Hand-over note after the visit

The customer builds industrial robots and sells them through integrators to die-casting foundries. They want a floor-mounted six-axis robot arm for foundry work. It takes hot castings from the machine, sprays dies and holds castings against trimming tools. They expect to build 300 a year.

What they need:
- Payload 70 kg, gripper included, with its centre of gravity up to 200 mm in front of the tool face and 150 mm to one side.
- Reach 2110 mm, from the vertical turning axis to the wrist centre.
- Stations stand all round the robot, so it must turn 180 degrees each way.
- At least 100 degrees a second on the three main axes and 150 on the three wrist axes, three shifts a day.
- Repeatability 0.1 mm, for trimming.
- On the main axes, the ends of travel must stop the loaded arm mechanically, even from full speed.
- Die spray, wash-down, metal dust and hot splashes: IP67 at the wrist, IP54 elsewhere.
- No more than 650 kg, for the foundries' cranes.
- A fitter must be able to change any motor on site without pulling out the cables.

What it must fit:
- Existing plinths with four M20 anchors on a 480 mm square.
- Existing grippers with a 100 mm spigot less than 2 mm high, six M8 screws on a 112 mm circle and two opposite 6 mm pins on the same circle, midway between screws.
- The customer's own 400 V servo cabinet, whose power and signal cables end in size 24B heavy-duty connectors.
- Gripper services, handed over near the elbow: two 6 mm air lines and a dozen 24 V signals.

The customer machines and assembles in-house. Regular suppliers cover plastics, forging, sheet and tube work, foundry work in most metals, rubber, gears, heat treatment, welding and coating. Drives, bearings and electrical parts come from catalogues.

## Design

**What the arm has to hold up**

I start with the worst pose: everything stretched out level. I put the shoulder axis J2 200 mm out from the turning axis J1, the lower arm at 850 mm, and the forearm at 1050 mm with a 150 mm offset at the elbow. The wrist centre then reaches 200 + 850 + √(1050² + 150²) = 2111 mm.

The tool face stands 165 mm beyond the wrist centre. With the brief's offsets, the load's centre is √(365² + 150²) = 395 mm from the wrist centre. The payload weighs 687 N, so it puts 687 × 2.306 = 1580 N m on J2 and 687 × 1.456 = 1000 N m on J3. The links add about 1930 and 470 N m, which I estimate and will check by weighing. So J2 holds about 3510 N m and J3 about 1470. The payload puts up to 687 × 0.395 = 271 N m on J4 and J5, and 687 × 0.15 = 103 N m on J6.

A balancer or a parallel linkage would relieve J2 and J3. Each adds pivots that have to live in metal dust, and a linkage also limits how far the arm folds. I only need one if a motor can't hold the load, so I check that first. J2 gets a 5 kW motor with 32 N m continuous, through a 161:1 reducer: 32 × 161 × 0.85 = 4380 N m. The reducer is rated at 3724 N m, so both cover 3510. I build a plain serial arm.

Every joint uses a bought cycloidal reducer with its own main bearings. These bearings carry the tilting moment, so the lower arm can stand on one side only. A fork would need a second hub and bearing at each end and would get in the way of the elbow. At 85 % efficiency the other axes come out as follows:

- J1: a 5 kW motor, a 30:100 spur stage and 42:1 give 3810 N m against a 1960 rating. On a level floor J1 carries only acceleration.
- J3: a 3 kW motor and 129:1 give 1645 against 1570.
- J4: a 1 kW motor, 26:64 teeth and 75:1 give 502, so the axis is rated at 490; the reducer could take 890.
- J5: 1 kW, a 28:44 belt and 105:1 give 449 against 410.
- J6: 1 kW and 81:1 give 220 against 200.

The J4 unit is chosen for its main bearings, which allow 3300 N m of tilting. I estimate about 1080 N m at rest and 3000 N m when J3 pulls at its peak.

**Driving the wrist**

The two wrist motors could sit behind the elbow and drive through concentric shafts. That needs two long shafts, one inside the other, through the J4 reducer's 44 mm bore, and every turn of J4 would also drive J5 and J6. I lay the motors across the forearm instead, with toothed belts in its side cheek, and accept 7 kg of motors near the wrist. The J6 drive passes through the J5 reducer's bore and turns the corner in a pair of mitre gears. J5 therefore turns J6 slightly, and the controller has to take that off.

Forearm, side cover and wrist housing are A356 aluminium, because their weight loads J2 and J3. Base, turret, lower arm and elbow are ductile iron, for stiffness and damping. At 300 a year sand casting suits all seven. Patterns are affordable, and cores give closed hollow sections that a weldment would need many seams for. The shapes carry at least 1 degree of draft on nearly all bosses and 3 mm of stock on most machined faces.

The lower arm is a hollow section about 206 × 110 mm at mid-length. J2's whole 7800 N m peak would bend it to only about 27 MPa there. The forearm is weakest at the corners of its service hatch, so these have a 30 mm radius; I estimate under 60 MPa at the drives' peaks, still to be tested.

Each reducer carrier is centred by a spigot and clocked by one diamond pin. A round pin would fight the spigot over their spacing. The bolts carry the torque by friction. At J5, twelve M8 at 22 kN on a 46 mm radius slip at 12 × 22 000 × 0.12 × 0.046 = 1460 N m, against a 1000 N m peak.

**A full turn with a stop in it**

A fixed J1 stop takes its own width out of the circle. Even a thin block and a 22 mm rib, meeting at a radius of about 190 mm, would cost more than 6 degrees. So the turret's rib pushes a loose S355 lever, 52 × 25 mm, which swings 18 degrees and lands on milled cheeks of the base. The turret then stops 1.5 degrees past each end of its range. A full-speed blow bends the lever. I estimate that it absorbs 2 kJ against the arm's 1.5 kJ; after that it is replaced. The drive's push while it bends comes on top and has to be added before release; past 2 kJ the lever must grow.

J2 and J3 stop on TPU pads 16 mm thick. J2's peak gives 7800 / 0.237 = 33 kN, or 25 MPa on the pad's net face. I estimate that a pad takes 450 J, where the loaded arm brings about 1 kJ to J2's and over 0.5 kJ to J3's at full speed. That falls short of the brief, and a controller that has failed won't brake first. A pad gives 8 mm, so 1 kJ would put 125 kN on J2's lugs on average, nearly four times the drive's 33 kN. A longer stroke lowers that force, but takes travel from the axis and lets the drive push for longer. Before release, stroke, pads and lugs have to be worked out together for the arm's full energy and the drive's push, and be tested from full speed. The model doesn't have this change yet: it still has the 16 mm pads and their present lugs.

**Cables through turning joints**

A harness 40 mm across enters at the back of the base and makes a loose loop under the dome. It then rises through a steel tube in J1 that has acetal liners with a 56 mm bore. Clamps on both sides of the joint keep the twist out of the connectors. From the turret the leads for J3 to J6 and the gripper run to the elbow in a 42.5 mm conduit on the arm's outer side. The four wrist leads pass through the J4 bore, gripped on both sides.

Each motor has two keyed plugs of different threads, so power and encoder can't be swapped. A small board with lithium cells keeps the encoders' turn counts.

**Covers, shafts and bought parts**

Outside motors and the base's connectors sit under 2 mm sheet steel, cut by laser, bent and welded, which needs no dedicated tools. The J2 and J3 input shafts are case-hardened 16MnCr5. The cable tubes and wrist shafts are C45, hardened where seals run. Spur gears are bought with ground flanks, because they run at 9 and 12 m/s. Motors, reducers, bearings, seals, belts and connectors are all bought.

**Building and servicing**

The base goes on an open stand, so that the J1 bolts can be reached from below. Turret, J2 drive, lower arm, elbow and forearm follow, with the wrist built on a bench. The harness goes in before the covers close. Grease ports serve J1 to J4 and the bevel gears. A 3 mm blade in paired notches sets each axis to zero.

The J3 cover has an open slot and slides off past its cables. The J4 lid leaves the cables on its tray, and the wrist plugs sit under the hatch. The brakes are inside the motors, so the arm must be propped before any motor from J2 to J6 comes out.

**Checking against the brief**

- Payload and offsets: torque met at J4 to J6 by rating. J2 and J3 have only 6 to 7 % to spare and rest on estimated link weights, so theirs isn't shown before weighing; heavier links would need larger drives. Of the reducers' main bearings only J4's are estimated for tilting, with a tenth to spare; all are to be confirmed.
- Reach: met, 2111 mm. Turn: met, 180 degrees each way.
- Speed: met; the slowest main axis makes 110 degrees a second and the slowest wrist axis 170. Lifting 3510 N m at 110 degrees a second takes 3510 × 1.92 / 0.85 = 7.9 kW from a 5 kW motor, and J3 is overloaded in the same way, so this holds for a second or so at a time. Three-shift duty is to be tested, and the reducers' life worked out.
- Repeatability: to be tested.
- End stops from full speed: J1 to be worked out with the drive's push and tested, and it costs a lever each time; J2 and J3 missed.
- IP67 and IP54: IP54 missed at the base, the rest to be tested. The elbow's covers have no gaskets and only shield IP67 motors and the user socket's back, which has to be sealed. The J5 case bolts lead into the belt chamber and rely on sealant. The base misses IP54 until its floor gets a gasket, and dust-tight plugs in its two open 8 mm drain holes. Against hot splashes the bare conduit needs a jacket, which isn't in the model yet.
- Mass: 540 to 580 kg estimated, which meets 650; to be weighed.
- Plinth: 480 mm square met. The anchors pass through M24 threads that also take lifting eyebolts. These leave an M20 only 0.5 mm all round, and an eyebolt blocks a stud. The anchors' type and tolerance are to be asked of the customer; the eyebolts may need threads of their own.
- Gripper face and 24B connectors: met in size, with a 100 mm recess 2 mm deep, and six M8 and two 6 mm holes on 112 mm. The cabinet's pole layout, drive currents and encoder protocol are still to be agreed.
- Gripper services: met, with two air unions and a 19-pole socket at the elbow.
- Motor change with the harness in place: met, with the arm propped.
- 300 a year: the processes suit it. The turret's thick shoulder is hard to feed as it solidifies, so the first castings are to be sectioned.

design.py (build123d, millimetres) builds the pieces and their assembly, and ends with product, the parts list, where each made piece names the folder of its shop programs. Its other words: bodies: what moves as one, the first standing still; joins: how the copies of a body hold; joints: a tree, each at 0 in the pose drawn; stops: copies that meet at the end of a range; couples: gears, screws, belts and cables; followers: pushed along until they touch; cables: drawn only; order: each copy with the way it comes from, and how far; show: about six seconds of the product at work; stands: false if it is held, hung or bolted down; mounted: what a wall, door or bench holds; pushed: stays until it is moved on; yearly: how many are made in a year; spec: the ratings, loads, sizes and flows of such a product; drives: what moves each axis; tools: tool points with their payload. Part 1 of 5:

FILE: design.py
"""Six-axis foundry robot: 70 kg payload, 2110 mm reach."""

import math
from functools import cache
from typing import NamedTuple

from build123d import *


# ---------------------------------------------------------------- axes and pose
SHOULDER_OUT, SHOULDER_UP = 200, 570
ARM_LENGTH, ELBOW_OFFSET, FOREARM_LENGTH, FLANGE_OUT = 850, 150, 1050, 165
ARM_LEAN, WRIST_DIP = 30, 30
J2_X = -SHOULDER_OUT

# Each link is drawn in its own frame: the arm along +z, forearm and tool along -x.
WORLD = Location()
ARM = Pos(J2_X, 0, SHOULDER_UP) * Rot(0, ARM_LEAN, 0)
ELBOW = ARM * Pos(0, 0, ARM_LENGTH)
FOREARM = ELBOW * Pos(-FOREARM_LENGTH, 0, ELBOW_OFFSET)
WRIST = FOREARM * Rot(0, -WRIST_DIP, 0)


def along_x(y=0, z=0):
    return Plane((0, y, z), x_dir=(0, 1, 0), z_dir=(1, 0, 0))


def along_y(x=0, z=0):
    return Plane((x, 0, z), x_dir=(1, 0, 0), z_dir=(0, 1, 0))


def along_z(x=0, y=0, turn=0):
    return Plane((x, y, 0), x_dir=(*polar(1, turn), 0), z_dir=(0, 0, 1))


def facing(axis, way, level, turn=0):
    """The plane at a level of an axis that looks along it (way 1) or against it (-1)."""
    x, y = polar(1, turn)
    return Plane(axis.origin + axis.z_dir * level, x_dir=axis.x_dir * x + axis.y_dir * y, z_dir=axis.z_dir * way)


def polar(radius, angle):
    return radius * math.cos(math.radians(angle)), radius * math.sin(math.radians(angle))


def ring(pitch_circle, count, start=0):
    return [polar(pitch_circle / 2, start + 360 * k / count) for k in range(count)]


def grid(xs, ys):
    return [(x, y) for x in xs for y in ys]


# ---------------------------------------------------------------- sketches and features
STOCK = 3  # on the machined faces of castings
LEAD = 0.8  # lead-in of bores and spigots
DRAFT = 1.5
SEAT = "H7"


def path(points, closed=True):
    """Lines through (x, y) points; a third number rounds that corner."""
    spots, edges, last, first = [Vector(p[0], p[1]) for p in points], [], None, None
    for k, here in enumerate(spots):
        start = end = here
        arc = []
        if len(points[k]) > 2 and points[k][2]:
            a, b = (spots[k - 1] - here).normalized(), (spots[(k + 1) % len(spots)] - here).normalized()
            half, radius = math.acos(a.dot(b)) / 2, points[k][2]
            start, end = here + a * (radius / math.tan(half)), here + b * (radius / math.tan(half))
            arc = [Edge.make_three_point_arc(start, here + (a + b).normalized() * (radius / math.sin(half) - radius), end)]
        if last is None:
            first = start
        elif (start - last).length > 1e-6:
            edges.append(Edge.make_line(last, start))
        edges, last = edges + arc, end
    if closed and (first - last).length > 1e-6:
        edges.append(Edge.make_line(last, first))
    return Wire(edges)


def outline(points, plane=Plane.XY):
    face = Face(path(points))
    return plane * (face if face.normal_at().Z > 0 else -face)


def mirrored(half):
    """An outline that is symmetric about its first axis, from the half above it."""
    return [*half, *[(p[0], -p[1], *p[2:]) for p in reversed(half) if p[1]]]


def box_outline(x0, x1, y0, y1, radius=0):
    return [(x0, y0, radius), (x1, y0, radius), (x1, y1, radius), (x0, y1, radius)]


def spin(section, axis=Plane.XY, mode=Mode.ADD):
    """Revolves a section of (radius, level) points about the normal of a plane."""
    revolve(outline(section, Plane(axis.origin, x_dir=axis.x_dir, z_dir=-axis.y_dir)), Axis(axis.origin, axis.z_dir), mode=mode)


def slab(points, plane, low, high, mode=Mode.ADD, taper=0):
    """Extrudes an outline from one level of a plane to another."""
    face = outline(points, plane.offset(low))
    extrude(face if high > low else -face, abs(high - low), taper=taper, mode=mode)


def rod(d, low, high, axis=Plane.XY, mode=Mode.ADD):
    spin([(0, low), (d / 2, low), (d / 2, high), (0, high)], axis, mode)


@cache
def pad(points, plane_origin, x_dir, normal, height, taper, radius):
    with BuildPart() as part:
        plane = Plane(plane_origin, x_dir=x_dir, z_dir=normal)
        slab(points, plane, 0, height, taper=taper)
        if radius:
            fillet(part.faces().sort_by(Axis(plane.origin, plane.z_dir))[-1].edges(), radius)
    return part.part


def boss(points, plane, low, high, taper=DRAFT, radius=0, mode=Mode.ADD):
    """A drafted boss that rises from one level to another, with a rounded top edge."""
    way = 1 if high > low else -1
    points = tuple((p[0], way * p[1], *p[2:]) for p in points)
    add(pad(points, tuple(plane.offset(low).origin), tuple(plane.x_dir), tuple(plane.z_dir * way), abs(high - low), taper, radius), mode=mode)


def strip(points, t):
    """Section of a folded sheet: t thick to the left of a line, bent to an inside radius of t."""
    spots = [Vector(*p) for p in points]
    ways = [(b - a).normalized() for a, b in zip(spots, spots[1:])]
    near, far = [], []
    for here, a, b in zip(spots, [ways[0], *ways], [*ways, ways[-1]]):
        there, turn = here + Vector(-a.Y - b.Y, a.X + b.X) * (t / (1 + a.dot(b))), a.cross(b).Z
        radii = (0, 0) if abs(turn) < 1e-9 else (2 * t, t) if turn > 0 else (t, 2 * t)
        near.append((here.X, here.Y, radii[0]))
        far.append((there.X, there.Y, radii[1]))
    return near + far[::-1]


PITCH = {3: 0.5, 4: 0.7, 5: 0.8, 6: 1, 8: 1.25, 10: 1.5, 12: 1.75, 16: 2, 24: 3}
CLEARANCE = {3: 3.4, 4: 4.5, 5: 5.5, 6: 6.6, 8: 9, 10: 11, 12: 13.5, 16: 17.5}
HEAD = {3: 5.5, 4: 7, 5: 8.5, 6: 10, 8: 13, 10: 16, 12: 18, 16: 24}
PLAIN_WASHER = {5: (5.3, 10, 1), 6: (6.4, 12, 1.6)}  # ISO 7089: bore, outside, thickness
NOTCH = 3


class Bore(NamedTuple):
    """A stepped bore, cut from the side "way" of an axis: (diameter, level of the floor) from the mouth inward. The first step is its face; a SEAT is an H7 fit with a lead-in."""
    axis: Plane
    way: int
    start: float
    steps: list


class Pocket(NamedTuple):
    axis: Plane
    way: int
    start: float
    floor: float
    corners: list


class Notch(NamedTuple):
    """A zero mark: a radial slot between two radii, sunk from a level on the side "way"."""
    axis: Plane
    way: int
    level: float
    depth: float
    angle: float
    radii: tuple


class Holes(NamedTuple):
    """Holes that enter at a level from the side "way". A pitch taps them, as deep as "depth"."""
    axis: Plane
    way: int
    level: float
    points: list
    d: float
    depth: float
    pitch: float = 0
    through: bool = False
    reamed: bool = False
    flat: bool = False
    countersink: float = 0

    @property
    def drilled(self):
        return self.depth + 3 * self.pitch * (not self.through)

    @property
    def local(self):
        return self._replace(axis=Plane.XY)

    def places(self):
        plane = facing(self.axis, self.way, self.level)
        return [plane.location * Pos(x, self.way * y) for x, y in self.points]


class Bolts(NamedTuple):
    """Screws whose heads bear at a level and look to the side "way"; they clamp the thickness "grip", which includes their washer."""
    axis: Plane
    way: int
    level: float
    points: list
    d: int
    length: float
    grip: float
    standard: str = "ISO4762"
    washer: bool = False

    @property
    def local(self):
        return self._replace(axis=Plane.XY)

    def on(self, axis):
        return self._replace(axis=axis)

    def clear(self):
        return Holes(self.axis, self.way, self.level, self.points, CLEARANCE[self.d], self.grip, through=True)

    def sunk(self, depth):
        _, across, under = PLAIN_WASHER[self.d] if self.washer else (0, HEAD[self.d] + (self.d > 8 or self.standard == "ISO7380"), 0)
        return Holes(self.axis, self.way, self.level + self.way * depth, self.points, across + 1, depth + under, flat=True)

    def tapped(self, through=0):
        depth = through or math.ceil(self.length - self.grip + 2 * PITCH[self.d])
        return Holes(self.axis, self.way, self.level - self.way * self.grip, self.points, self.d, depth, PITCH[self.d], bool(through))

    def places(self):
        return self.clear().places()


@cache
def hole_shape(d, depth, pilot, drilled, countersink):
    with BuildPart() as part:
        tail = [(pilot / 2, -depth), (pilot / 2, -drilled)] if drilled > depth else []
        mouth = [(0, 1), (countersink / 2 + 1, 1), (d / 2, (d - countersink) / 2)] if countersink else [(0, 0.01), (d / 2, 0.01)]
        spin([*mouth, (d / 2, -depth), *tail, (0, -drilled)])
    return part.part


def machine(*cuts):
    """Cuts bores, pockets, notches and holes into the part that is being built."""
    for cut in cuts:
        if isinstance(cut, Bore):
            (d, level), *inner = cut.steps
            section = [(0, cut.start), (d / 2, cut.start), (d / 2, level)]
            for d, floor, *seat in inner:
                section += [(d / 2 + LEAD, level), (d / 2, level - cut.way * LEAD)] if seat else [(d / 2, level)]
                section.append((d / 2, floor))
                level = floor
            spin([*section, (0, level)], cut.axis, Mode.SUBTRACT)
        elif isinstance(cut, Pocket):
            slab(cut.corners, cut.axis, cut.floor, cut.start, Mode.SUBTRACT)
        elif isinstance(cut, Notch):
            slot = box_outline(cut.radii[0] - NOTCH / 2, cut.radii[1] + NOTCH / 2, -NOTCH / 2, NOTCH / 2, NOTCH / 2)
            slab(slot, facing(cut.axis, cut.way, cut.level, cut.angle), -cut.depth, 1, Mode.SUBTRACT)
        else:
            past = 0.01 * cut.through
            with Locations(*cut.places()):
                add(hole_shape(cut.d, cut.depth + past, cut.d - cut.pitch, cut.drilled + past, cut.countersink), mode=Mode.SUBTRACT)


def threads(cuts):
    return [{"male": False, "d": cut.d, "pitch": cut.pitch, "from": list(place.position), "to": list((place * Pos(0, 0, -cut.depth)).position)}
            for cut in cuts if getattr(cut, "pitch", 0) for place in cut.places()]


def involute(module, teeth, backlash):
    """Radius and half thickness in degrees of a 20 degree tooth, from its root to its tip."""
    pitch = module * teeth / 2
    base, root, tip = pitch * math.cos(math.radians(20)), pitch - 1.25 * module, pitch + module
    roll = lambda r: math.sqrt(max((r / base) ** 2 - 1, 0)) - math.acos(min(base / r, 1))
    half = lambda r: math.degrees((math.pi * module / 2 - backlash) / (2 * pitch) + roll(pitch) - roll(r))
    low = max(base, root)
    return [(r, half(r)) for r in (root, low, (2 * low + 3 * tip) / 5, tip)]


def gear_outline(module, teeth, backlash, plane=Plane.XY):
    (root, foot), (low, _), (mid, belly), (tip, land) = involute(module, teeth, backlash)
    edges = []
    for k in range(teeth):
        at = lambda r, a: Vector(*polar(r, 360 * k / teeth + a))
        for side in (-1, 1):
            edges.append(Edge.make_three_point_arc(at(low, side * foot), at(mid, side * belly), at(tip, side * land)))
            if low > root:
                edges.append(Edge.make_line(at(root, side * foot), at(low, side * foot)))
        edges += [Edge.make_three_point_arc(at(tip, -land), at(tip, 0), at(tip, land)),
                  Edge.make_three_point_arc(at(root, foot), at(root, 180 / teeth), at(root, 360 / teeth - foot))]
    face = Face(Wire(edges))
    return plane * (face if face.normal_at().Z > 0 else -face)


# ---------------------------------------------------------------- main faces of the links
PLATE_HALF, PLATE_CORNER, FOOT_HEIGHT, PLATE_TOP, PAD_TOP, ANCHOR = 282, 55, 6, 37, 43, 240
DECK_TOP, DECK_UNDER = 160, 128
REAR_HALF, REAR_NOSE, REAR_FRONT, REAR_FOOT, REAR_TOP, REAR_SLOPE = 151, 216, 252, 378, 210, 11
# The sloping face at the back of the base: x across, y up the slope
REAR_FACE = Plane((REAR_FOOT, 0, FOOT_HEIGHT), x_dir=(0, 1, 0), z_dir=(polar(1, REAR_SLOPE)[0], 0, polar(1, REAR_SLOPE)[1]))
DRAIN_ANGLE, DRAIN_LEVEL, DRAIN_RADIUS = -97, 145, 170
DRAIN_AXIS = Plane((0, 0, DRAIN_LEVEL), x_dir=(*polar(1, DRAIN_ANGLE + 90), 0), z_dir=(*polar(1, DRAIN_ANGLE), 0))

SKIRT_BOTTOM, SKIRT_INSIDE, SKIRT_RADIUS, DISC_RADIUS, DISC_UNDER, DISC_TOP = 168, 163, 174, 250, 313, 331
DISC_AXIS = along_z(-6)  # the disc reaches further under the shoulder
RING_RADIUS, COWL_RADIUS, J2_WALL, J2_SEAM = 181, 168, 60, 82
POST_TOP, POSTS = 356, [(72, -188), (138, -174), (-50, -110), (205, 38)]
J2_AXIS = along_y(J2_X, SHOULDER_UP)

ARM_FACE, ARM_PARTING, J2_HUB_RADIUS, J3_HUB_RADIUS = 203, 210, 199, 126
J2_HUB_BACK, J3_HUB_BACK, J2_CAP_SEAT, J3_CAP_SEAT, J3_SEAM = 262, 250, 292, 204, 157
J3_AXIS, J3_AXIS_ON_ARM = along_y(), along_y(0, ARM_LENGTH)
CLAMP_PADS = [(350, 320), (590, 320)]  # level along the arm, top of the pad

J3_WALL, J3_RING_RADIUS = 75, 128
J4_RING_FRONT, J4_RING_BACK, J4_RING_RADIUS, J4_MOTOR_FACE = -245, -196, 122, -154
J4_AXIS, J4_AXIS_ON_FOREARM = along_x(0, ELBOW_OFFSET), along_x().offset(FOREARM_LENGTH)
WEB_ANGLE, WEB_FAR, BRACKET_PAD, ELBOW_PAD = 39, 105, 123, 288
WEB_BACK, WEB_TOP = 116, 136  # of the side web

CHEEK_IN, CHEEK_OUT, CHEEK_RADIUS, CHEEK_TAIL, CHEEK_TAPER = 72, 126, 82, 344, 2.7
COLLAR_FACE, COLLAR_RADIUS, TUBE_RADIUS, TUBE_PAD, PAD_FACE, PAD_HALF = 773, 110, 68, 518, -86, 56
TUBE_PAD_FACE, TUBE_PAD_HOLES, NOSE_PAD_FACE, NOSE_PAD = 76, (-20, 20), 113, (-36, -2, -30, 2)
CHAMBER_HALF, CHAMBER_TAIL, CHAMBER_STEP, CHAMBER_FLOOR, LEDGE = 52, 326, 232, 113, 104
# A hatch on top of the forearm lies over the four plugs of the wrist motors, and a bulkhead shuts their room off from the tube
HATCH_FACE, HATCH_WINDOW, HATCH_RIM, BULKHEAD, GROMMET_HOLE = 69, (178, 394, -44, 40), 12, (417, 427), 40
# The forearm's torque runs round the window, so its corners are wide, and the roof of the motor room has no step at its front end
HATCH_CORNER, MOTOR_ROOM_HALF, ROOF_END = 30, 41.5, 280

WRIST_FRONT, WRIST_RADIUS, WRIST_DRUM, WRIST_PAD = -126, 68, 73, 50


# ---------------------------------------------------------------- bought drives
class Plug(NamedTuple):
    """A keyed circular plug, whose ring screws onto a motor's socket. Its cord grip is for one size of lead."""
    thread: int
    ring: int
    lead: int
    tail: int  # where the lead leaves it: from the socket's shoulder or, if it is angled, from the socket's axis
    angled: bool = False

    @property
    def outlet(self):
        return Pos(self.tail, 0, PLUG_HEAD) * Rot(0, 90, 0) if self.angled else Pos(0, 0, self.tail)


class Motor(NamedTuple):
    """An AC servo motor with brake and absolute encoder. Its flange face is z = 0 and its shaft points to +z."""
    size: int
    length: int
    flange: int
    spigot: float
    pitch_circle: int
    bolt: int
    shaft: int
    shaft_end: int
    shoulder: int  # of the shaft; it stands proud of the spigot, so that a hub that is clamped on it runs clear of the motor's face
    key: tuple  # width, height of its back over the axis
    tap: int
    plugs: tuple  # power and brake, then encoder; their threads differ, so that neither fits the other's socket
    sockets: tuple  # the middles of their shoulders

    def bolts(self, plane, length):
        return Bolts(plane, -1, -self.flange, ring(self.pitch_circle, 4, 45), self.bolt, length, self.flange)

    def end_screw(self, level, length, standard="ISO4762"):
        return Bolts(Plane.XY, 1, level, [(0, 0)], self.tap, length, level - self.shaft_end, standard)

    def socket(self, k):
        """The shoulder of the power (k = 0) or encoder (1) socket, which looks along +x."""
        x, y, z = self.sockets[k]
        return along_x(y, z).offset(x)

    @property
    def shaft_thread(self):
        return Holes(Plane.XY, 1, self.shaft_end, [(0, 0)], self.tap, 2.5 * self.tap, PITCH[self.tap])

    @property
    def seal(self):
        """Level, bore and cord of the O-ring in the flange face."""
        return -0.6, round(self.spigot) + 2, 2


SOCKET_LENGTH, PLUG_RING, PLUG_HEAD, THIN_LEAD = 6, 14, 24, 6
ENCODER_PLUG, ANGLED_ENCODER_PLUG = Plug(12, 15, THIN_LEAD, 40), Plug(12, 15, THIN_LEAD, 24, True)
LARGE_MOTOR = Motor(180, 250, 18, 114.3, 200, 12, 35, 65, 5, (10, 20.5), 12, (Plug(23, 28, 15, 46), ENCODER_PLUG), ((0, 65, -244), (0, -65, -244)))
MEDIUM_MOTOR = Motor(130, 215, 12, 110, 145, 8, 24, 45, 5, (8, 15), 8, (Plug(23, 28, 12, 46), ENCODER_PLUG), ((0, 47, -219), (0, -47, -219)))
SMALL_MOTOR = Motor(80, 150, 8, 70, 90, 6, 19, 30, 5, (6, 12), 6, (Plug(17, 21, 10, 26, True), ANGLED_ENCODER_PLUG), ((34, 17, -100), (34, 17, -130)))


class Reducer(NamedTuple):
    """A cycloidal reducer with its main bearings. Each part is (diameter, from, to) along the joint's axis."""
    ratio: int
    flange: tuple
    body: tuple
    carrier: tuple
    input: tuple
    bore: int
    seat: float  # the face of the flange that is bolted down
    output: float  # the carrier's output face
    o_ring: int  # bore of the O-ring in that face; it lies between the grease and every bolt hole that leads outside

    @property
    def case_seal(self):
        """Level, bore and cord of the O-ring on the spigot."""
        way = 1 if self.seat == self.flange[2] else -1
        return self.seat + 7 * way, self.body[0] - 3, 2

    @property
    def carrier_seal(self):
        way = 1 if self.output == self.carrier[2] else -1
        return self.output - 0.6 * way, self.o_ring, 2


J1 = Reducer(42, (320, 200, 230), (280, 170, 262), (240, 154, 266), (120, 215, 270), 78, 230, 154, 160)
J2 = Reducer(161, (325, 104, 134), (284, 90, 192), (245, 92, 212), (60, 140, 178), 61, 104, 212, 160)
J3 = Reducer(129, (238, 118, 142), (202, 102, 188), (168, 104, 204), (44, 134, 166), 45, 118, 204, 104)
J4 = Reducer(75, (218, -275, -245), (180, -275, -212), (160, -284, -210), (78, -245, -205), 44, -245, -284, 152)
J5 = Reducer(105, (160, 52, 72), (132, 52, 104), (118, 46, 106), (52, 62, 119), 40, 72, 46, 110)
J6 = Reducer(81, (124, -149, -126), (102, -149, -93), (88, -146, -99), (36, -135, -100), 30, -126, -146, 44)
GAP, SPIGOT_GAP = 0.04, 0.1  # taken off running fits, and off the spigots of motors and reducers
PRESS, ALLOY_PRESS = 0.012, 0.02  # interference of a bearing's turning ring; aluminium grows more in the heat. The other ring is a slip fit.

# Spur stages: module, teeth of the pinion, teeth of the centre gear
J1_STAGE, J4_STAGE, BACKLASH = (2, 30, 100), (1.5, 26, 64), 0.08
J2_SPLINE, J3_SPLINE = (2, 18), (1.5, 18)
J1_MOTOR_ANGLE, J1_MOTOR_TURN, J4_MOTOR_ANGLE, J1_MOTOR_FACE = -24, -17, 168, 362
J1_MOTOR_AXIS = along_z(*polar(J1_STAGE[0] * sum(J1_STAGE[1:]) / 2, J1_MOTOR_ANGLE), turn=J1_MOTOR_TURN)
J4_MOTOR_Y, J4_MOTOR_Z = polar(J4_STAGE[0] * sum(J4_STAGE[1:]) / 2, J4_MOTOR_ANGLE)
J4_MOTOR_AXIS = along_x(J4_MOTOR_Y, ELBOW_OFFSET + J4_MOTOR_Z)

# Wrist belts, HTD 5M, 15 wide
MOTOR_PULLEY_TEETH, J5_PULLEY_TEETH, BELT_PITCH, BELT_WIDTH, BELT_BACK = 28, 44, 5, 15, 1.7
J5_MOTOR_X, J6_MOTOR_X, J5_BELT, MOTOR_PLATE = 184.5, 280, 117.5, 6
J6_MOTOR_RISE = CHEEK_OUT - LEDGE  # both motor plates lie on the casting, which takes their heat
MITRE_MODULE, MITRE_TEETH, MITRE_FACE, MITRE_BACK, MITRE_BORE = 2, 20, 9, 32, 12

J1_MOTOR = facing(J1_MOTOR_AXIS, -1, J1_MOTOR_FACE)
J2_MOTOR = facing(J2_AXIS, 1, J2_WALL)
J3_MOTOR = facing(J3_AXIS, 1, J3_WALL)
J4_MOTOR = facing(J4_MOTOR_AXIS, -1, J4_MOTOR_FACE)
J5_MOTOR = facing(along_y(J5_MOTOR_X), 1, LEDGE)
J6_MOTOR = facing(along_y(J6_MOTOR_X), 1, LEDGE + J6_MOTOR_RISE)

# Bearings and lip seals: bore, outside, width
BEARING_6816, BEARING_6810, BEARING_6204, BEARING_NA4903 = (80, 100, 10), (50, 65, 7), (20, 47, 14), (17, 30, 14)
J1_SEAL, J4_SEAL, CROSS_SEAL = (70, 90, 10), (40, 52, 5), (25, J5.bore, 7)
J1_BEARING_AT, J1_SEAL_AT, J4_BEARING_AT, J4_SEAL_AT = 302, 315, -170, -159
# Each shaft is located at one place. The reducers locate the centre gears, whose bearings float in deeper bores.
# The 6204 behind its mitre gear locates the cross shaft, whose other end floats in a needle bearing.
# A wave spring holds the J6 shaft's bearings against the shoulder at the mitre gear, with 200 N against the 110 N of the gear's thrust.
FLOAT, NEEDLE_FLOAT, END_PLAY, WAVE_SPRING = 1, 0.5, 0.1, (41, 46.6, 4)
J6_BEARINGS_AT, CROSS_BEARING_AT, CROSS_SEAL_AT = (J6.body[2] + WAVE_SPRING[2], -46), 121, 49
# The cable tubes keep the grease from the harness: a lip seal runs on one end, and an O-ring (level, bore, cord) seals the spigot at the other.
J1_TUBE_SEAT, J4_TUBE_SEAT = 76, 42
J1_TUBE_SEAL, J4_TUBE_SEAL = (DECK_UNDER + 6, J1_TUBE_SEAT - 3, 2), (-299, J4_TUBE_SEAT - 3, 2)

# ---------------------------------------------------------------- bolted joints
# The bolts of reducers, gears and motors are class 12.9. Every screw is set with threadlocker.
# On and in aluminium they are tightened less: J5 case bolts to 11 kN, J5 carrier bolts to 22 kN, the screws of the motor plates to 5 kN.
J1_CARRIER_BOLTS = Bolts(Plane.XY, -1, DECK_UNDER, ring(200, 12, 8), 12, 45, J1.output - DECK_UNDER)
J1_CASE_BOLTS = Bolts(Plane.XY, -1, J1.flange[1], ring(300, 16, J1_MOTOR_ANGLE + 11.25), 10, 45, 30)
J1_GEAR_BOLTS = Bolts(Plane.XY, 1, 286, ring(102, 6), 6, 25, 16)
J1_TUBE_SCREWS = Bolts(Plane.XY, -1, DECK_UNDER - 5, ring(96, 4, 38), 5, 16, 5)
J2_CASE_BOLTS = Bolts(J2_AXIS, 1, J2.flange[2], ring(304, 16, 11.25), 12, 50, 30)
J2_CARRIER_BOLTS = Bolts(along_y(), 1, 234, ring(200, 12, 15), 16, 45, 22)
J3_CASE_BOLTS = Bolts(J3_AXIS, 1, J3.flange[2], ring(220, 12), 10, 40, 24)
J3_CARRIER_BOLTS = Bolts(J3_AXIS_ON_ARM, 1, 224, ring(136, 12, 15), 12, 40, 20)
# The J4 reducer has 16 evenly spaced threads. Four stay empty, under the motor and the web, where the forearm's weight puts no pull on them.
J4_CASE_CIRCLE, J4_CASE_START, J4_CASE_STEP = 198, 24, 22.5
J4_CASE_THREADS = ring(J4_CASE_CIRCLE, 16, J4_CASE_START)
J4_CASE_BOLTS = Bolts(J4_AXIS, 1, J4_RING_BACK - 3, [point for k, point in enumerate(J4_CASE_THREADS) if k not in (6, 7, 13, 14)], 8, 60, 46)
J4_CARRIER_BOLTS = Bolts(J4_AXIS, 1, -222, ring(130, 8, 22.5), 10, 80, 62)
J4_GEAR_BOLTS = Bolts(Plane.XY, 1, -180, ring(66, 6), 5, 35, 25)
J4_TUBE_SCREWS = Bolts(J4_AXIS, 1, -290, ring(58, 3, 90), 4, 12, 4)
# The J5 case bolts stand outside the case's O-ring and lead into the belt chamber, so the case's flange is bedded on anaerobic sealant round every bolt hole
J5_CASE_BOLTS = Bolts(along_y(), 1, 110.6, ring(146, 16, 11.25), 6, 50, 38.6, washer=True)
# The J5 carrier's bolts stand in four groups of three, which leave room for the dowel, the grease inlet and the bore of the J6 shaft
J5_CARRIER_BOLTS = Bolts(along_y(), 1, 96, [point for k, point in enumerate(ring(92, 16)) if k % 4], 8, 65, 50)
J5_PULLEY_SCREWS = Bolts(Plane.XY, 1, 129, ring(42, 4, 45), 4, 20, 10)
J6_CASE_BOLTS = Bolts(along_x(), -1, -143, ring(112, 10, 18), 5, 30, 17)
FLANGE_BOLTS = Bolts(along_x(), -1, -156, ring(66, 12), 6, 20, 10)

J1_MOTOR_BOLTS, J2_MOTOR_BOLTS = LARGE_MOTOR.bolts(J1_MOTOR, 35), LARGE_MOTOR.bolts(J2_MOTOR, 30)
J3_MOTOR_BOLTS, J4_MOTOR_BOLTS = MEDIUM_MOTOR.bolts(J3_MOTOR, 25), SMALL_MOTOR.bolts(J4_MOTOR, 16)
J5_MOTOR_BOLTS, J6_MOTOR_BOLTS = SMALL_MOTOR.bolts(J5_MOTOR, 14), SMALL_MOTOR.bolts(J6_MOTOR, 14)
PLATE_SLOTS = grid((-26, 26), (-46.5, 46.5))
J5_PLATE_SCREWS = Bolts(J5_MOTOR, 1, MOTOR_PLATE + PLAIN_WASHER[5][2], PLATE_SLOTS, 5, 20, MOTOR_PLATE + PLAIN_WASHER[5][2], washer=True)
J6_PLATE_SCREWS = J5_PLATE_SCREWS.on(J6_MOTOR)

# The spigot centres each carrier on its link, and a diamond pin clocks it: two lands bear along the bolt circle, and the head is relieved toward the axis
DOWEL, DOWEL_PRESS, DOWEL_LENGTH, DOWEL_SHANK, DOWEL_SUNK = 8, 0.02, 20, 10, 11  # the round shank, p6 in H7, is pressed in to 1 under the joint face
DOWEL_HEAD, DOWEL_LAND, DOWEL_FLANK = 7.95, 1.6, 30
# The holes on the link's side of the joint face
DOWEL_AT = {1: Holes(Plane.XY, 1, J1.output, [polar(100, 23)], DOWEL, 12, reamed=True),
            2: Holes(along_y(), -1, J2.output, [(100, 0)], DOWEL, 12, reamed=True),
            3: Holes(J3_AXIS_ON_ARM, -1, J3.output, [(68, 0)], DOWEL, 12, reamed=True),
            4: Holes(J4_AXIS_ON_FOREARM, 1, J4.output, [(65, 0)], DOWEL, 12, reamed=True),
            5: Holes(along_y(), 1, J5.output, [(0, 46)], DOWEL, 12, reamed=True)}
# The tool flange has its own spigot, and a smaller diamond pin
FLANGE_DOWEL = Holes(along_x(), 1, J6.output, [polar(37, 15)], 5, 6.5, reamed=True)
FLANGE_DOWEL_LENGTH, FLANGE_DOWEL_SHANK, FLANGE_DOWEL_SUNK, FLANGE_DOWEL_HEAD, FLANGE_DOWEL_LAND = 12, 5, 6, 4.95, 1

# Zero marks: a notch on each side of a joint, cut in one set-up with its seat. At zero a 3 mm blade enters both, which finds the motor's turn;
J3_MARK = 24  # from the line of the lower arm
J2_LUG_FACE = 102  # level of the end of the arm's stop lug
MARKS = {"base": Notch(Plane.XY, 1, DECK_TOP, 3, 180, (178, 192)), "skirt": Notch(Plane.XY, -1, SKIRT_BOTTOM, 12, 180, (183, 189)),
         "shoulder": Notch(J2_AXIS, 1, J2_SEAM - 1, 4, -90, (184, 197)), "arm hub": Notch(along_y(), -1, J2_SEAM + 2, 5, -90, (179, 188)),
         "arm line": Notch(along_y(), -1, J2_LUG_FACE, 1.5, -90, (218, 238)), "arm lug": Notch(J3_AXIS_ON_ARM, -1, 152, 3, 90 - J3_MARK, (130, 148)),
         "J3 ring": Notch(J3_AXIS, 1, 146, 3, 90 - J3_MARK, (132, 142)), "J4 ring": Notch(J4_AXIS, -1, J4_RING_FRONT, 6, 90, (114, 124)),
         "collar": Notch(along_x(), 1, COLLAR_FACE, 6, 90, (107, 112)), "cheek": Notch(along_y(), -1, CHEEK_IN, 6, -90, (81.5, 85)),
         "drum": Notch(along_y(), 1, WRIST_PAD, 8, -90, (67, 74)), "nose": Notch(along_x(), -1, WRIST_FRONT, 6, 0, (65, 70)),
         "flange": Notch(Plane.XY, -1, -FLANGE_OUT, 14.5, 0, (62.5, 65))}

SHEET, FLOOR, BRACKET, PANEL = 2, 1.5, 3, 4
GASKET, GASKET_GAP, FOAM, FOAM_GAP = 1, 0.8, 3, 2  # as cut, and as squeezed
PANEL_FRONT = FOAM_GAP + PANEL
BASE_FLOOR_SCREWS = Bolts(Plane.XY, -1, FOOT_HEIGHT - FLOOR, mirrored([(-245, 60), (-115, 228), (115, 228), (240, 122), (368, 70)]), 5, 8, FLOOR, "ISO7380")
PANEL_SCREWS = Bolts(REAR_FACE, 1, PANEL_FRONT, grid((-130, 0, 130), (28, 186)), 6, 14, PANEL_FRONT)
EARTH_SCREW = Bolts(REAR_FACE, 1, 1, [(-70, 28)], 6, 10, 1)  # clamps its lug on a bare spot of the casting
HOOD_SCREWS = Bolts(Plane.XZ, 1, SHEET - J2_WALL, [(J2_X - 36, 672), (J2_X + 36, 672), (-305, 592), (-305, 520)], 6, 12, SHEET)
FLOOR_SCREWS = Bolts(Plane.XY, 1, POST_TOP + SHEET, POSTS, 6, 16, SHEET)
J3_COVER_SCREWS = Bolts(Plane.XZ, 1, SHEET - J3_WALL, [(-30, -78), (30, -78), (10, 89), (50, 89)], 5, 10, SHEET, "ISO7380")
J4_PLATE_SCREWS = Bolts(J4_AXIS, 1, J4_MOTOR_FACE + SHEET, [(-72, -36), (-20, -36), (34, -36), (34, 46)], 5, 10, SHEET)
J2_CAP_SCREWS = Bolts(along_y(), 1, J2_HUB_BACK + SHEET, ring(264, 6), 5, 10, SHEET, "ISO7380")
J3_CAP_SCREWS = Bolts(J3_AXIS_ON_ARM, 1, J3_HUB_BACK + SHEET, ring(182, 4, 45), 5, 10, SHEET, "ISO7380")
CLAMP_SCREWS = [Bolts(along_y(0, z), 1, top + SHEET, [(-34, 0), (34, 0)], 6, 12, SHEET) for z, top in CLAMP_PADS]
BRACKET_SCREWS = Bolts(Plane.XZ, 1, BRACKET_PAD + BRACKET, [(-218, 141), (-218, 161)], 6, 12, BRACKET, "ISO7380")
SIDE_FLANGE, SIDE_BOSS = 8, (300, 63)
SIDE_SCREWS = Bolts(along_y(), 1, CHEEK_OUT + GASKET_GAP + SIDE_FLANGE, [(-72, 0), *mirrored([polar(72, 112.5), (90, 68), (195, 65), SIDE_BOSS, (337, 24)])], 5, 20, GASKET_GAP + SIDE_FLANGE)

HATCH_OUTLINE = [v + out * HATCH_RIM for v, out in zip(HATCH_WINDOW, (-1, 1, -1, 1))]
HATCH_ROW, HATCH_SIDES = range(HATCH_OUTLINE[0] + 6, HATCH_OUTLINE[1], 76), (HATCH_OUTLINE[2] + 6, HATCH_OUTLINE[3] - 6)
HATCH_SCREWS = Bolts(Plane.XY, 1, HATCH_FACE + FOAM_GAP + SHEET, grid(HATCH_ROW, HATCH_SIDES) + grid((HATCH_ROW[0], HATCH_ROW[-1]), [sum(HATCH_SIDES) / 2]), 4, 12, FOAM_GAP + SHEET, "ISO7380")

# J1 stop: the turret's rib pushes a lever aside until it lies on the milled cheeks of the base, 1.5 degrees past either end of the range.
# The rib overlaps the swung lever by 15. Coming round from the other side it meets the lever's flank, 50 degrees or more off dead centre, and turns it back.
# The drive's peak torque puts 150 MPa on the lever. A blow at speed bends it: it takes 2 kJ before it clears, where the loaded arm brings 1.5 kJ, and is then renewed.
LEVER_AXIS, LEVER_SEAT, LEVER_THICKNESS, LEVER_HALF, LEVER_REACH, LEVER_TAIL, LEVER_SWING, LEVER_BUSH = along_z(292), 215, 25, 26, 115, 40, 18, 20
LEVER_CHEEKS, LEVER_RIBS, LEVER_RIB = (-29, 33), (-29, 3), 14  # from the pivot: the cheeks' ends and the ribs' front faces; the ribs' thickness
LEVER_CHEEK_BACK, LEVER_CHEEK_TOP = 60, 238  # from the lever's middle, and over the floor
TURRET_RIB = [(SKIRT_BOTTOM - STOCK, 185, 10), (LEVER_SEAT - 3, 198, 11), (272, 199.5, 12.5)]  # level, front, half width
LEVER_SCREW = Bolts(LEVER_AXIS, 1, LEVER_SEAT + LEVER_THICKNESS + 3, [(0, 0)], 10, 40, LEVER_THICKNESS + 3, "ISO7380")

# J2 and J3 stops: polyurethane buffers, which give half their thickness before the screws are met. Their faces are radial, with x outward,
STOP_PAD, STOP_WEB, STOP_RADII, STOP_LEVELS = 16, 4, (220, 254), (J2_LUG_FACE, 146)
J2_LUG_FLANKS, J2_LUG_RADII = (-15, 5), (211, 262)  # the flanks' angles from the line of the arm
J3_STOP_ANGLE, J3_LUG_ANGLE, J3_LUG_RADII, J3_LUG_LEVELS = 35, 22, (132, 176), (152, ARM_FACE + 2)
DOG_ANGLE, DOG_HALF, DOG_RADII, DOG_TIP = 142.5, 11.5, (134, 172), 196


def stop_face(angle, side):
    out = Vector(polar(1, angle)[1], 0, polar(1, angle)[0])
    return Plane(J2_AXIS.origin + out * (sum(STOP_RADII) / 2) + Vector(0, sum(STOP_LEVELS) / 2, 0), x_dir=out, z_dir=out.cross(Vector(0, side, 0)))


def j3_lug_plane(side):
    """On the arm's inner face, with x along the face of a J3 buffer."""
    return facing(J3_AXIS_ON_ARM, -1, J3_LUG_LEVELS[1], 90 - side * J3_STOP_ANGLE)


def j3_stop_face(side):
    """It leans with the draft of its lug."""
    lug, middle = j3_lug_plane(side), (J3_LUG_LEVELS[1] - J3_LUG_LEVELS[0]) / 2
    normal = lug.y_dir * (side * polar(1, DRAFT)[0]) + lug.z_dir * polar(1, DRAFT)[1]
    seat = lug.from_local_coords((sum(J3_LUG_RADII) / 2 - 1, -side * (STOP_PAD + middle * math.tan(math.radians(DRAFT))), middle))
    return Plane(seat + normal * STOP_PAD, x_dir=lug.x_dir, z_dir=normal)


def pad_screws(face):
    return Bolts(face, 1, STOP_WEB - STOP_PAD, [(0, -10), (0, 10)], 6, 16, STOP_WEB, "ISO7380")


J2_STOPS, J3_STOPS = [(stop_face(-152, -1), -1), (stop_face(97, 1), 1)], [j3_stop_face(side) for side in (1, -1)]
STOP_SCREWS, J3_STOP_SCREWS = [pad_screws(face) for face, _ in J2_STOPS], [pad_screws(face) for face in J3_STOPS]
PLUG_SUNK = 2


def plug_holes(axis, way, level, points, depth):
    """Grease ports, M10 x 1 for DIN 906 taper plugs, which seal in the thread, with the passage behind them. Each room has a way in and a way out."""
    return [Holes(axis, way, level, points, 9, depth), Holes(axis, way, level, points, 10, 12, 1, countersink=14)]


J4_DRAIN_AXIS, J4_DRAIN_RADIUS = Plane((-177, 0, ELBOW_OFFSET), x_dir=(1, 0, 0), z_dir=(0, *polar(1, J4_CASE_START + 8.5 * J4_CASE_STEP))), 118
BASE_PORT = plug_holes(DRAIN_AXIS, 1, DRAIN_RADIUS, [(0, 0)], 108)
TURRET_PORT = plug_holes(Plane.XY, 1, DISC_TOP, [(110, 100)], 36)  # beside the hood
J2_PORT = plug_holes(Plane.XZ, 1, -J2_WALL, [(J2_X, SHOULDER_UP - 120)], 30)
J2_PORTS = plug_holes(along_y(), 1, 230, [(-30, 0), (30, 0)], 17)
J3_PORTS = plug_holes(J3_AXIS_ON_ARM, 1, 221, [(-22, 0), (22, 0)], 16)
J3_PORT = plug_holes(Plane.XZ, 1, -J3_WALL, [(-8, -96)], 28)
J4_PORT = plug_holes(Plane.XY, 1, ELBOW_PAD, [(-203, 12)], 88)
J4_DRAIN = plug_holes(J4_DRAIN_AXIS, 1, J4_DRAIN_RADIUS, [(0, 0)], 70)
WRIST_PORT = plug_holes(along_x(22), 1, WRIST_DRUM, [(0, 0)], 58)
WRIST_OUTLET = plug_holes(Plane.XY, 1, WRIST_DRUM, [(0, 12)], 54)


# ---------------------------------------------------------------- base
REAR_WINDOW, REAR_CEILING = box_outline(-124, 124, 52, 168, 16), REAR_TOP - 13
SIDE_BOX = (109, 276, 144)


@cache
def base_body():
    with BuildPart() as part:
        boss(box_outline(-PLATE_HALF, PLATE_HALF, -PLATE_HALF, PLATE_HALF, PLATE_CORNER), Plane.XY, FOOT_HEIGHT, PLATE_TOP, radius=3)
        for turn in range(0, 360, 90):
            edge = PLATE_HALF - 1
            boss([(165, 165, 20), (edge, 165, 4), (edge, edge, PLATE_CORNER), (165, edge, 4)], along_z(turn=turn), FOOT_HEIGHT, -STOCK, taper=3)
            edge = PLATE_HALF - 5
            boss([(188, 188, 20), (edge, 188, 5), (edge, edge, PLATE_CORNER - 5), (188, edge, 5)], along_z(turn=turn), PLATE_TOP, PAD_TOP + STOCK, taper=8)
            # A low rib runs from each pad to the dome.
            boss([(172, 108, 5), (edge - 2, 190, 5), (190, edge - 2, 5), (108, 172, 5)], along_z(turn=turn), PLATE_TOP - 1, PAD_TOP - 1.5, taper=8)
        # Dome
        spin([(0, 20), (260, 20), (260, PLATE_TOP + 0.5), (252, PLATE_TOP + 0.5, 6), (232, 114, 170), (163, DECK_TOP + STOCK), (0, DECK_TOP + STOCK)])
        # Box on the far side, cable channel and connector housing
        half, reach, top = SIDE_BOX
        boss(box_outline(-half, half, 120, reach, 8), Plane.XY, 20, top, radius=5)
        slab([(-112, 20), (112, 20), (108, 200, 6), (-108, 200, 6)], Plane.YZ, 130, 270)
        # The housing's front corners are bevelled, and its nose slopes back from the channel's roof.
        boss(mirrored([(REAR_NOSE, 76, 12), (REAR_FRONT + 3, REAR_HALF + 2, 12), (420, REAR_HALF + 2, 12)])[::-1], Plane.XY, FOOT_HEIGHT, REAR_TOP, taper=1.1, radius=5)
        slab([(125, DECK_TOP + STOCK), (169, DECK_TOP + STOCK), (REAR_NOSE + 6, 180), (REAR_NOSE + 22, 220), (125, 220)], Plane.XZ, -130, 130, Mode.SUBTRACT)
        split(bisect_by=REAR_FACE, keep=Keep.BOTTOM)
        # Seat of the stop lever, and two ribbed cheeks that lie flat on its flanks when it has swung
        spin([(0, REAR_TOP - 2), (LEVER_HALF, REAR_TOP - 2), (LEVER_HALF - 1, LEVER_SEAT + STOCK), (0, LEVER_SEAT + STOCK)], LEVER_AXIS)
        flank = lambda x: (LEVER_HALF + abs(x) * polar(1, LEVER_SWING)[1]) / polar(1, LEVER_SWING)[0] - STOCK
        (front, back), (first, second), wall, foot = LEVER_CHEEKS, LEVER_RIBS, LEVER_CHEEK_BACK, 90
        cheek = [(front, flank(front), 2), (0, flank(0), 10), (back, flank(back), 2), (back, wall - 10, 3), (second + LEVER_RIB, wall + 2, 3), (second + LEVER_RIB, foot, 3), (second, foot, 3),
                 (second, wall, 2), (first + LEVER_RIB, wall, 2), (first + LEVER_RIB, foot, 3), (first, foot, 3)]
        for side in (1, -1):
            boss([(x, side * y, radius) for x, y, radius in cheek[::side]], LEVER_AXIS, REAR_TOP - 2, LEVER_CHEEK_TOP, taper=1.1)
            slab([(side * (foot + 1), REAR_TOP + 0.5), (side * 66, 240), (side * (foot + 1), 240)], along_x().offset(LEVER_AXIS.origin.X), front - 5, back, Mode.SUBTRACT)
        # Block of the zero mark, and the notch of the grease plug
        boss(box_outline(-190, -150, -17, 17, 3), Plane.XY, 120, DECK_TOP + STOCK, taper=2)
        slab([(-20, 24), (-15, -14, 12), (15, -14, 12), (20, 24)], DRAIN_AXIS, DRAIN_RADIUS, 260, Mode.SUBTRACT)
    return part.part

@cache
def base_hollow():
    """The room under the dome and the cable tunnel to the back."""
    with BuildPart() as part:
        under = DECK_UNDER - STOCK
        spin([(0, -STOCK), (229, -STOCK), (241, PLATE_TOP, 20), (222, 107, 150), (161, 147, 10), (134, 147, 6), (120, under), (33, under), (33, J1.output + STOCK),
              (J1.carrier[0] / 2 - STOCK, J1.output + STOCK), (J1.carrier[0] / 2 - STOCK, 175), (0, 175)])
        slab([(140, -STOCK), (280, -STOCK), (280, 182), (140, 136)], Plane.XZ, -96, 96)
        slab([(REAR_FRONT + 12, -STOCK), (REAR_FOOT - 16, -STOCK), (REAR_FOOT - 55, REAR_CEILING, 8), (REAR_FRONT + 12, REAR_CEILING, 8)], Plane.XZ, -136, 136)
        slab(mirrored([(REAR_FRONT - 14, 90), (REAR_FRONT + 12, 136), (REAR_FRONT + 20, 136)]), Plane.XY, -STOCK, 166)
        slab(REAR_WINDOW, REAR_FACE, -30, 5)
        slab(box_outline(-SIDE_BOX[0] + 11, SIDE_BOX[0] - 11, 150, SIDE_BOX[1] - 11, 8), Plane.XY, -STOCK, SIDE_BOX[2] - 11)
        # A rib carries the grease drain, and a pad closes the plug's notch from behind.
        slab([(-15, 20), (-12, -14, 8), (12, -14, 8), (15, 20)], DRAIN_AXIS, 122, 160, Mode.SUBTRACT)
        slab([(-31, 20), (-23, -24, 18), (23, -24, 18), (31, 20)], DRAIN_AXIS, 158, 220, Mode.SUBTRACT)
    return part.part


ANCHORS = grid((-ANCHOR, ANCHOR), (-ANCHOR, ANCHOR))
# Floor face: four M20 anchors on a 480 square, each between two dowel holes. The anchors pass through M24 threads, which take DIN 580 eyebolts for the crane.
ANCHOR_HOLES = Holes(Plane.XY, 1, PAD_TOP + STOCK, ANCHORS, 24, PAD_TOP + 2 * STOCK, PITCH[24], through=True)
FOOT_DOWELS = ANCHOR_HOLES._replace(points=[(x + s * 17, y - s * 17 * x / y) for x, y in ANCHORS for s in (1, -1)], d=10, pitch=0)
# The lever's outline at each end of its swing
LEVER_ROOM = [Pocket(along_z(LEVER_AXIS.origin.X, turn=side * LEVER_SWING), 1, 240, LEVER_SEAT, box_outline(-55, 55, -LEVER_HALF, LEVER_HALF, 10)) for side in (1, -1)]
BASE_CUTS = {
    "feet": [Bore(along_z(x * 0.93, y * 0.93), -1, -10, [(170, 0)]) for x, y in ANCHORS],
    "pads": [Bore(along_z(x, y), 1, 50, [(152, PAD_TOP)]) for x, y in ANCHORS],
    "under": [Bore(Plane.XY, -1, 118, [(232, DECK_UNDER), (J1_TUBE_SEAT, J1.output + 5, SEAT)]), J1_CARRIER_BOLTS.clear(), J1_TUBE_SCREWS.tapped()],
    "top": [Bore(Plane.XY, 1, 176, [(400, DECK_TOP), (J1.carrier[0], J1.output, SEAT), (150, J1.output - 4)]), DOWEL_AT[1],
            Bore(along_z(*polar(59, DRAIN_ANGLE)), 1, J1.output, [(28, DRAIN_LEVEL - 6)]),  # a sump at the drain
            *LEVER_ROOM, LEVER_SCREW.tapped(LEVER_SEAT - REAR_CEILING), MARKS["base"]],
    "jig": [PANEL_SCREWS.tapped(), EARTH_SCREW.tapped(), BASE_FLOOR_SCREWS.tapped(), *BASE_PORT, ANCHOR_HOLES, FOOT_DOWELS, Holes(Plane.XZ, 1, REAR_HALF + 1, grid((268, 340), (68, 122)), 5, 7, PITCH[5])],
}


def casting(body, hollow, cuts):
    with BuildPart() as part:
        add(body)
        add(hollow, mode=Mode.SUBTRACT)
        for group in cuts.values():
            machine(*group)
    return part.part


def make_base():
    return casting(base_body(), base_hollow(), BASE_CUTS)


# ---------------------------------------------------------------- turret
HOOD_FRONT, HOOD_STEP, HOOD_UNDER, HOOD_TOP = -296, -79, 420, 663
HOOD_GLAND, CONDUIT, COLLAR_BORE, COLLAR_LEDGE, COLLAR_TOP = (22, 410), 42.5, 76, 338, 361
GEAR_ROOM_TOP, PINION_ROOM = 300, 72
FRONT_BUTTRESS = (51, 74)  # its root's thickness and its reach along the ring
REAR_LUG, HEEL_TOP, HEEL_TOE, HEEL_RADIUS = 26, 480, 50, 55


@cache
def shoulder_ring():
    with BuildPart() as part:
        top, sill = SHOULDER_UP + RING_RADIUS, SHOULDER_UP - COWL_RADIUS - 2
        with BuildSketch(Plane.XZ.offset(-J2_SEAM)):
            with Locations((J2_X, SHOULDER_UP)):
                Circle(RING_RADIUS)
            Polygon((-342, 459), (-240, DISC_TOP - 12), (-20, DISC_TOP - 12), (-17, 662), (-112, top - 24), align=None)
        extrude(amount=200)
        # The cowl's rim leans back from the disc to the top of the ring.
        slab([(-130, 300), (-102, 300), (-16, 545, 500), (36, top + 10), (-130, top + 10)], Plane.YZ, -400, 0, Mode.SUBTRACT)
        spin([(0, -140), (COWL_RADIUS, -140), (COWL_RADIUS, J2_WALL + STOCK, 10), (0, J2_WALL + STOCK)], J2_AXIS, Mode.SUBTRACT)
        slab([(J2_X, sill), (HOOD_STEP - 5, sill, 10), (HOOD_STEP - 5, 300), (0, 300), (0, 760), (-124, 760), (-124, 600), (J2_X, 600)], Plane.XZ, -J2_WALL - STOCK, 140, Mode.SUBTRACT)
        spin([(0, 300), (DISC_RADIUS - 2, 300), (DISC_RADIUS - 2, DISC_TOP - 2, 20), (420, 480), (420, 800), (0, 800)], DISC_AXIS, Mode.INTERSECT)
    return part.part


def stop_lug(face, side, root, back):
    """Holds a stop pad over the arm's hub, on a buttress that is "root" thick at the ring and reaches "back" along it."""
    with BuildPart() as part:
        lug = [(-65, -back), (-30, -back, 12), (19, -28, 8), (19, 22, 3), (-17, 22, 3), (-33, 4), (-33, -27), (-50, -43), (-65, -43)]
        slab([(u, side * v, *r) for u, v, *r in lug], face, -STOP_PAD - root, -STOP_PAD)
        across = Plane(face.origin, x_dir=face.x_dir, z_dir=-face.y_dir)
        slab([(-70, 0), (21, 0), (21, -STOP_PAD - 16), (-22, -STOP_PAD - root), (-70, -STOP_PAD - root)], across, -80, 80, Mode.INTERSECT)
    return part.part


@cache
def turret_body():
    with BuildPart() as part:
        spin([(0, SKIRT_BOTTOM - STOCK), (SKIRT_RADIUS - 1, SKIRT_BOTTOM - STOCK), (SKIRT_RADIUS + 1, 265), (187, 265, 3), (188, DISC_UNDER, 22), (220, DISC_UNDER), (220, DISC_TOP), (0, DISC_TOP)])
        spin([(0, DISC_UNDER), (DISC_RADIUS, DISC_UNDER, 4), (DISC_RADIUS, DISC_TOP, 4), (0, DISC_TOP)], DISC_AXIS)
        add(shoulder_ring())
        rod(296, J2_WALL - STOCK, J2_WALL + 6, J2_AXIS)
        rod(J2.flange[0] + 1, J2_SEAM - 2, J2.seat + STOCK, J2_AXIS)
        boss(box_outline(-92, 92, -92, 92, 29), J1_MOTOR_AXIS, 320, J1_MOTOR_FACE + STOCK)
        for x, y in POSTS:
            spin([(0, 320), (14, 320), (13, POST_TOP + STOCK), (0, POST_TOP + STOCK)], along_z(x, y))
        # A collar rises through the hood's floor. It holds the harness's clamping seal, and keeps what runs over the disc out of the cable tube
        spin([(0, 320), (COLLAR_BORE / 2 + 9, 320), (COLLAR_BORE / 2 + 7.5, COLLAR_TOP), (0, COLLAR_TOP)])
        # Rib with the J1 zero mark, which is also the dog of the J1 stop
        loft([outline(box_outline(-front, -160, -half, half, 3), Plane.XY.offset(z)) for z, front, half in TURRET_RIB], ruled=True)
        boss(box_outline(-202, -170, -33, 33, 6), Plane.XY, DISC_UNDER + 3, 268)
        # J2 zero block and the front stop lug
        boss(box_outline(-232, -192, 50, J2_SEAM - 1, 3), Plane.XY, 735, 764, radius=2)
        add(stop_lug(*J2_STOPS[0], *FRONT_BUTTRESS))
        # The rear edge of the shoulder's wall runs out into the disc in a wide heel
        slab([(-30, HEEL_TOP), (-20, HEEL_TOP), (-12, DISC_TOP + 2, HEEL_RADIUS), (HEEL_TOE, DISC_TOP - 2), (HEEL_TOE, DISC_UNDER + 6), (-30, DISC_UNDER + 6)], Plane.XZ, -J2_SEAM, -J2_WALL - 2 * SHEET)
        # The rear lug stands on an arch over the conduit, clear of that wall, which flexes with every move
        slab(box_outline(-19, 19, -22, 22, 3), J2_STOPS[1][0], -STOP_PAD - REAR_LUG, -STOP_PAD)
        (x, z), arch = HOOD_GLAND, 26
        slab([(16, 522), (-28, 420), (-28, 325), (x - arch, 325), (x - arch, z + arch, 25), (x + arch, z + arch, 25), (x + arch, 325), (67, 325), (67, 420), (48, 518)], Plane.XZ, -STOP_LEVELS[1] + 1, -121)
    return part.part


@cache
def turret_hollows():
    """Cored rooms of the two reducers and of the pedestal."""
    with BuildPart() as part:
        spin([(0, 155), (SKIRT_INSIDE, 155), (SKIRT_INSIDE, J1.seat - STOCK), (137, J1.seat - STOCK), (137, 258), (SKIRT_INSIDE, 276), (SKIRT_INSIDE, GEAR_ROOM_TOP - 5), (SKIRT_INSIDE - 5, GEAR_ROOM_TOP), (60, GEAR_ROOM_TOP),
              (57, GEAR_ROOM_TOP - STOCK), (47, GEAR_ROOM_TOP - STOCK), (47, 310), (42, 310), (42, 322), (34, 322), (34, COLLAR_LEDGE), (COLLAR_BORE / 2, COLLAR_LEDGE), (COLLAR_BORE / 2, COLLAR_TOP + 5), (0, COLLAR_TOP + 5)])
        spin([(0, 45), (35, 45), (35, J2.body[1] - STOCK), (137, J2.body[1] - STOCK), (139, J2.body[1] - 1), (139, 120), (0, 120)], J2_AXIS)
        rod(PINION_ROOM, 266, 375, J1_MOTOR_AXIS)
        spin([(0, 324), (70, 324), (76, 330), (76, 342), (70, 348), (0, 348)], J1_MOTOR_AXIS)
        slab([(-226, DISC_TOP + 1, 12), (-50, DISC_TOP + 1, 12), (-50, 387, 12), (-266, 387, 10)], Plane.XZ, -56, 56)
    return part.part


# Three M12 threads round its centre of gravity hold the turret on the fixture, and take DIN 580 eyebolts when it is lowered onto the base
TURRET_TOOLING = Holes(Plane.XY, 1, DISC_TOP, [(110, 190), (-90, 200), (-30, -216)], 12, DISC_TOP - DISC_UNDER, PITCH[12], through=True)
TURRET_CUTS = {
    "under": [Bore(Plane.XY, -1, 160, [(376, SKIRT_BOTTOM), (J1.flange[0] + 4, J1.seat), (J1.body[0], J1.body[2], SEAT)]), J1_CASE_BOLTS.tapped(), MARKS["skirt"],
              Bore(Plane.XY, -1, 292, [(122, GEAR_ROOM_TOP), (BEARING_6816[1], J1_BEARING_AT + BEARING_6816[2] + FLOAT, SEAT), (J1_SEAL[1], J1_SEAL_AT + J1_SEAL[2], SEAT), (J1_SEAL[0] + 4, COLLAR_LEDGE - 4)])],
    "top": [Bore(J1_MOTOR_AXIS, 1, 372, [(244, J1_MOTOR_FACE), (LARGE_MOTOR.spigot, J1_MOTOR_FACE - 6, SEAT)]), J1_MOTOR_BOLTS.tapped(),
            *[Bore(along_z(x, y), 1, POST_TOP + 5, [(28, POST_TOP)]) for x, y in POSTS], FLOOR_SCREWS.tapped()],
    "reducer": [Bore(J2_AXIS, 1, 112, [(332, J2.seat), (J2.body[0], J2.body[1] - 1, SEAT)]), J2_CASE_BOLTS.tapped(), MARKS["shoulder"]],
    "motor": [Bore(J2_AXIS, -1, 52, [(300, J2_WALL), (LARGE_MOTOR.spigot, J2_WALL + 6, SEAT)]), J2_MOTOR_BOLTS.tapped(), HOOD_SCREWS.tapped()],
    "jig": [TURRET_TOOLING, *[screws.tapped() for screws in STOP_SCREWS]],
    "ports": [*TURRET_PORT, *J2_PORT],
}


def make_turret():
    return casting(turret_body(), turret_hollows(), TURRET_CUTS)


# ---------------------------------------------------------------- lower arm
# Level along the arm, half width, top of the side wall, top of the crown
ARM_ROWS = [(-80, 168, 221, 235), (-10, 195, 243, 257), (55, 187, 259, 273), (120, 166, 274, 288), (200, 135, 292, 306), (280, 113, 301, 315), (370, 104, 301, 315),
            (470, 103, 297, 311), (570, 103, 291, 305), (670, 103, 282, 296), (750, 108, 268, 282), (835, 120, 236, 247)]
# The room inside: level, half width, near wall, far wall
ARM_ROOM = [(100, 126, 220, 252), (158, 130, 218, 253), (205, 121, 213, 286), (280, 102, 212, 302), (370, 94, 212, 304),
            (670, 93, 212, 285), (722, 94, 212, 273), (742, 60, 222, 243), (790, 36, 227, 243)]


def arm_section(z, half, side, crown):
    lean = math.tan(math.radians(DRAFT))
    right = [(half - lean * (ARM_PARTING - 110), 110), (half, ARM_PARTING), (half - lean * (side - ARM_PARTING), side, 10), (half - 34, crown, 30)]
    return outline([*right, *[(-p[0], *p[1:]) for p in reversed(right)]], Plane.XY.offset(z))


@cache
def arm_body():
    with BuildPart() as part:
        loft([arm_section(*row) for row in ARM_ROWS])
        # The seats of the two caps are sunk into its back.
        for axis, d, level in ((along_y(), J2_CAP_SEAT, J2_HUB_BACK), (J3_AXIS_ON_ARM, J3_CAP_SEAT, J3_HUB_BACK)):
            spin([(0, level + STOCK), (d / 2 - STOCK - 1, level + STOCK), (d / 2 - 2, level + 60), (0, level + 60)], axis, Mode.SUBTRACT)
        # The inner face is flat, and swells into the shoulder hub.
        spin([(185, 100), (185, 122), (272, ARM_FACE, 30), (1000, ARM_FACE), (1000, 100)], along_y(), Mode.SUBTRACT)
        # The hub's rim reaches the mould's parting all round, and so is a little fuller below
        spin([(0, J2_SEAM - 1), (RING_RADIUS, J2_SEAM - 1), (RING_RADIUS + 0.2, J2_SEAM + 4), (J2_HUB_RADIUS - 2.5, 100, 6), (J2_HUB_RADIUS, ARM_PARTING), (J2_HUB_RADIUS - 0.3, ARM_PARTING + 6, 10),
              (150, J2_HUB_BACK + STOCK), (0, J2_HUB_BACK + STOCK)], along_y())
        spin([(0, J3_SEAM), (J3_HUB_RADIUS - 1.5, J3_SEAM), (J3_HUB_RADIUS, ARM_PARTING), (J3_HUB_RADIUS - 0.6, 230, 16), (104, J3_HUB_BACK + STOCK), (0, J3_HUB_BACK + STOCK)], J3_AXIS_ON_ARM)
        # Stop lugs: one for J2, with radial flanks on a flared root, and two for J3
        for wider, corner, top, taper, radius in ((2, 5, J2_LUG_FACE, DRAFT, 1.5), (18, 20, STOP_LEVELS[1] + 14, 21, 0)):
            front, rear = ([(polar(r, angle)[1] + math.copysign(wider, angle), polar(r, angle)[0], corner) for r in J2_LUG_RADII] for angle in J2_LUG_FLANKS)
            boss([*rear, *front[::-1]], Plane.XZ, -ARM_FACE - 2, -top, taper=taper, radius=radius)
        for side in (1, -1):
            for (inner, outer), top, taper in ((J3_LUG_RADII, J3_LUG_LEVELS[0], DRAFT), ((112, 140), J3_SEAM + 6, 3)):
                corners = [(inner, -side * STOP_PAD, 3), (outer, -side * STOP_PAD, 4), (*polar(outer, -side * J3_LUG_ANGLE), 10), (*polar(inner, -side * J3_LUG_ANGLE), 3)]
                boss(corners, j3_lug_plane(side), 0, J3_LUG_LEVELS[1] - top, taper=taper)
        for z, top in CLAMP_PADS:
            boss(box_outline(-50, 50, -17, 17, 10), along_y(0, z), 288, top, taper=4)
    return part.part
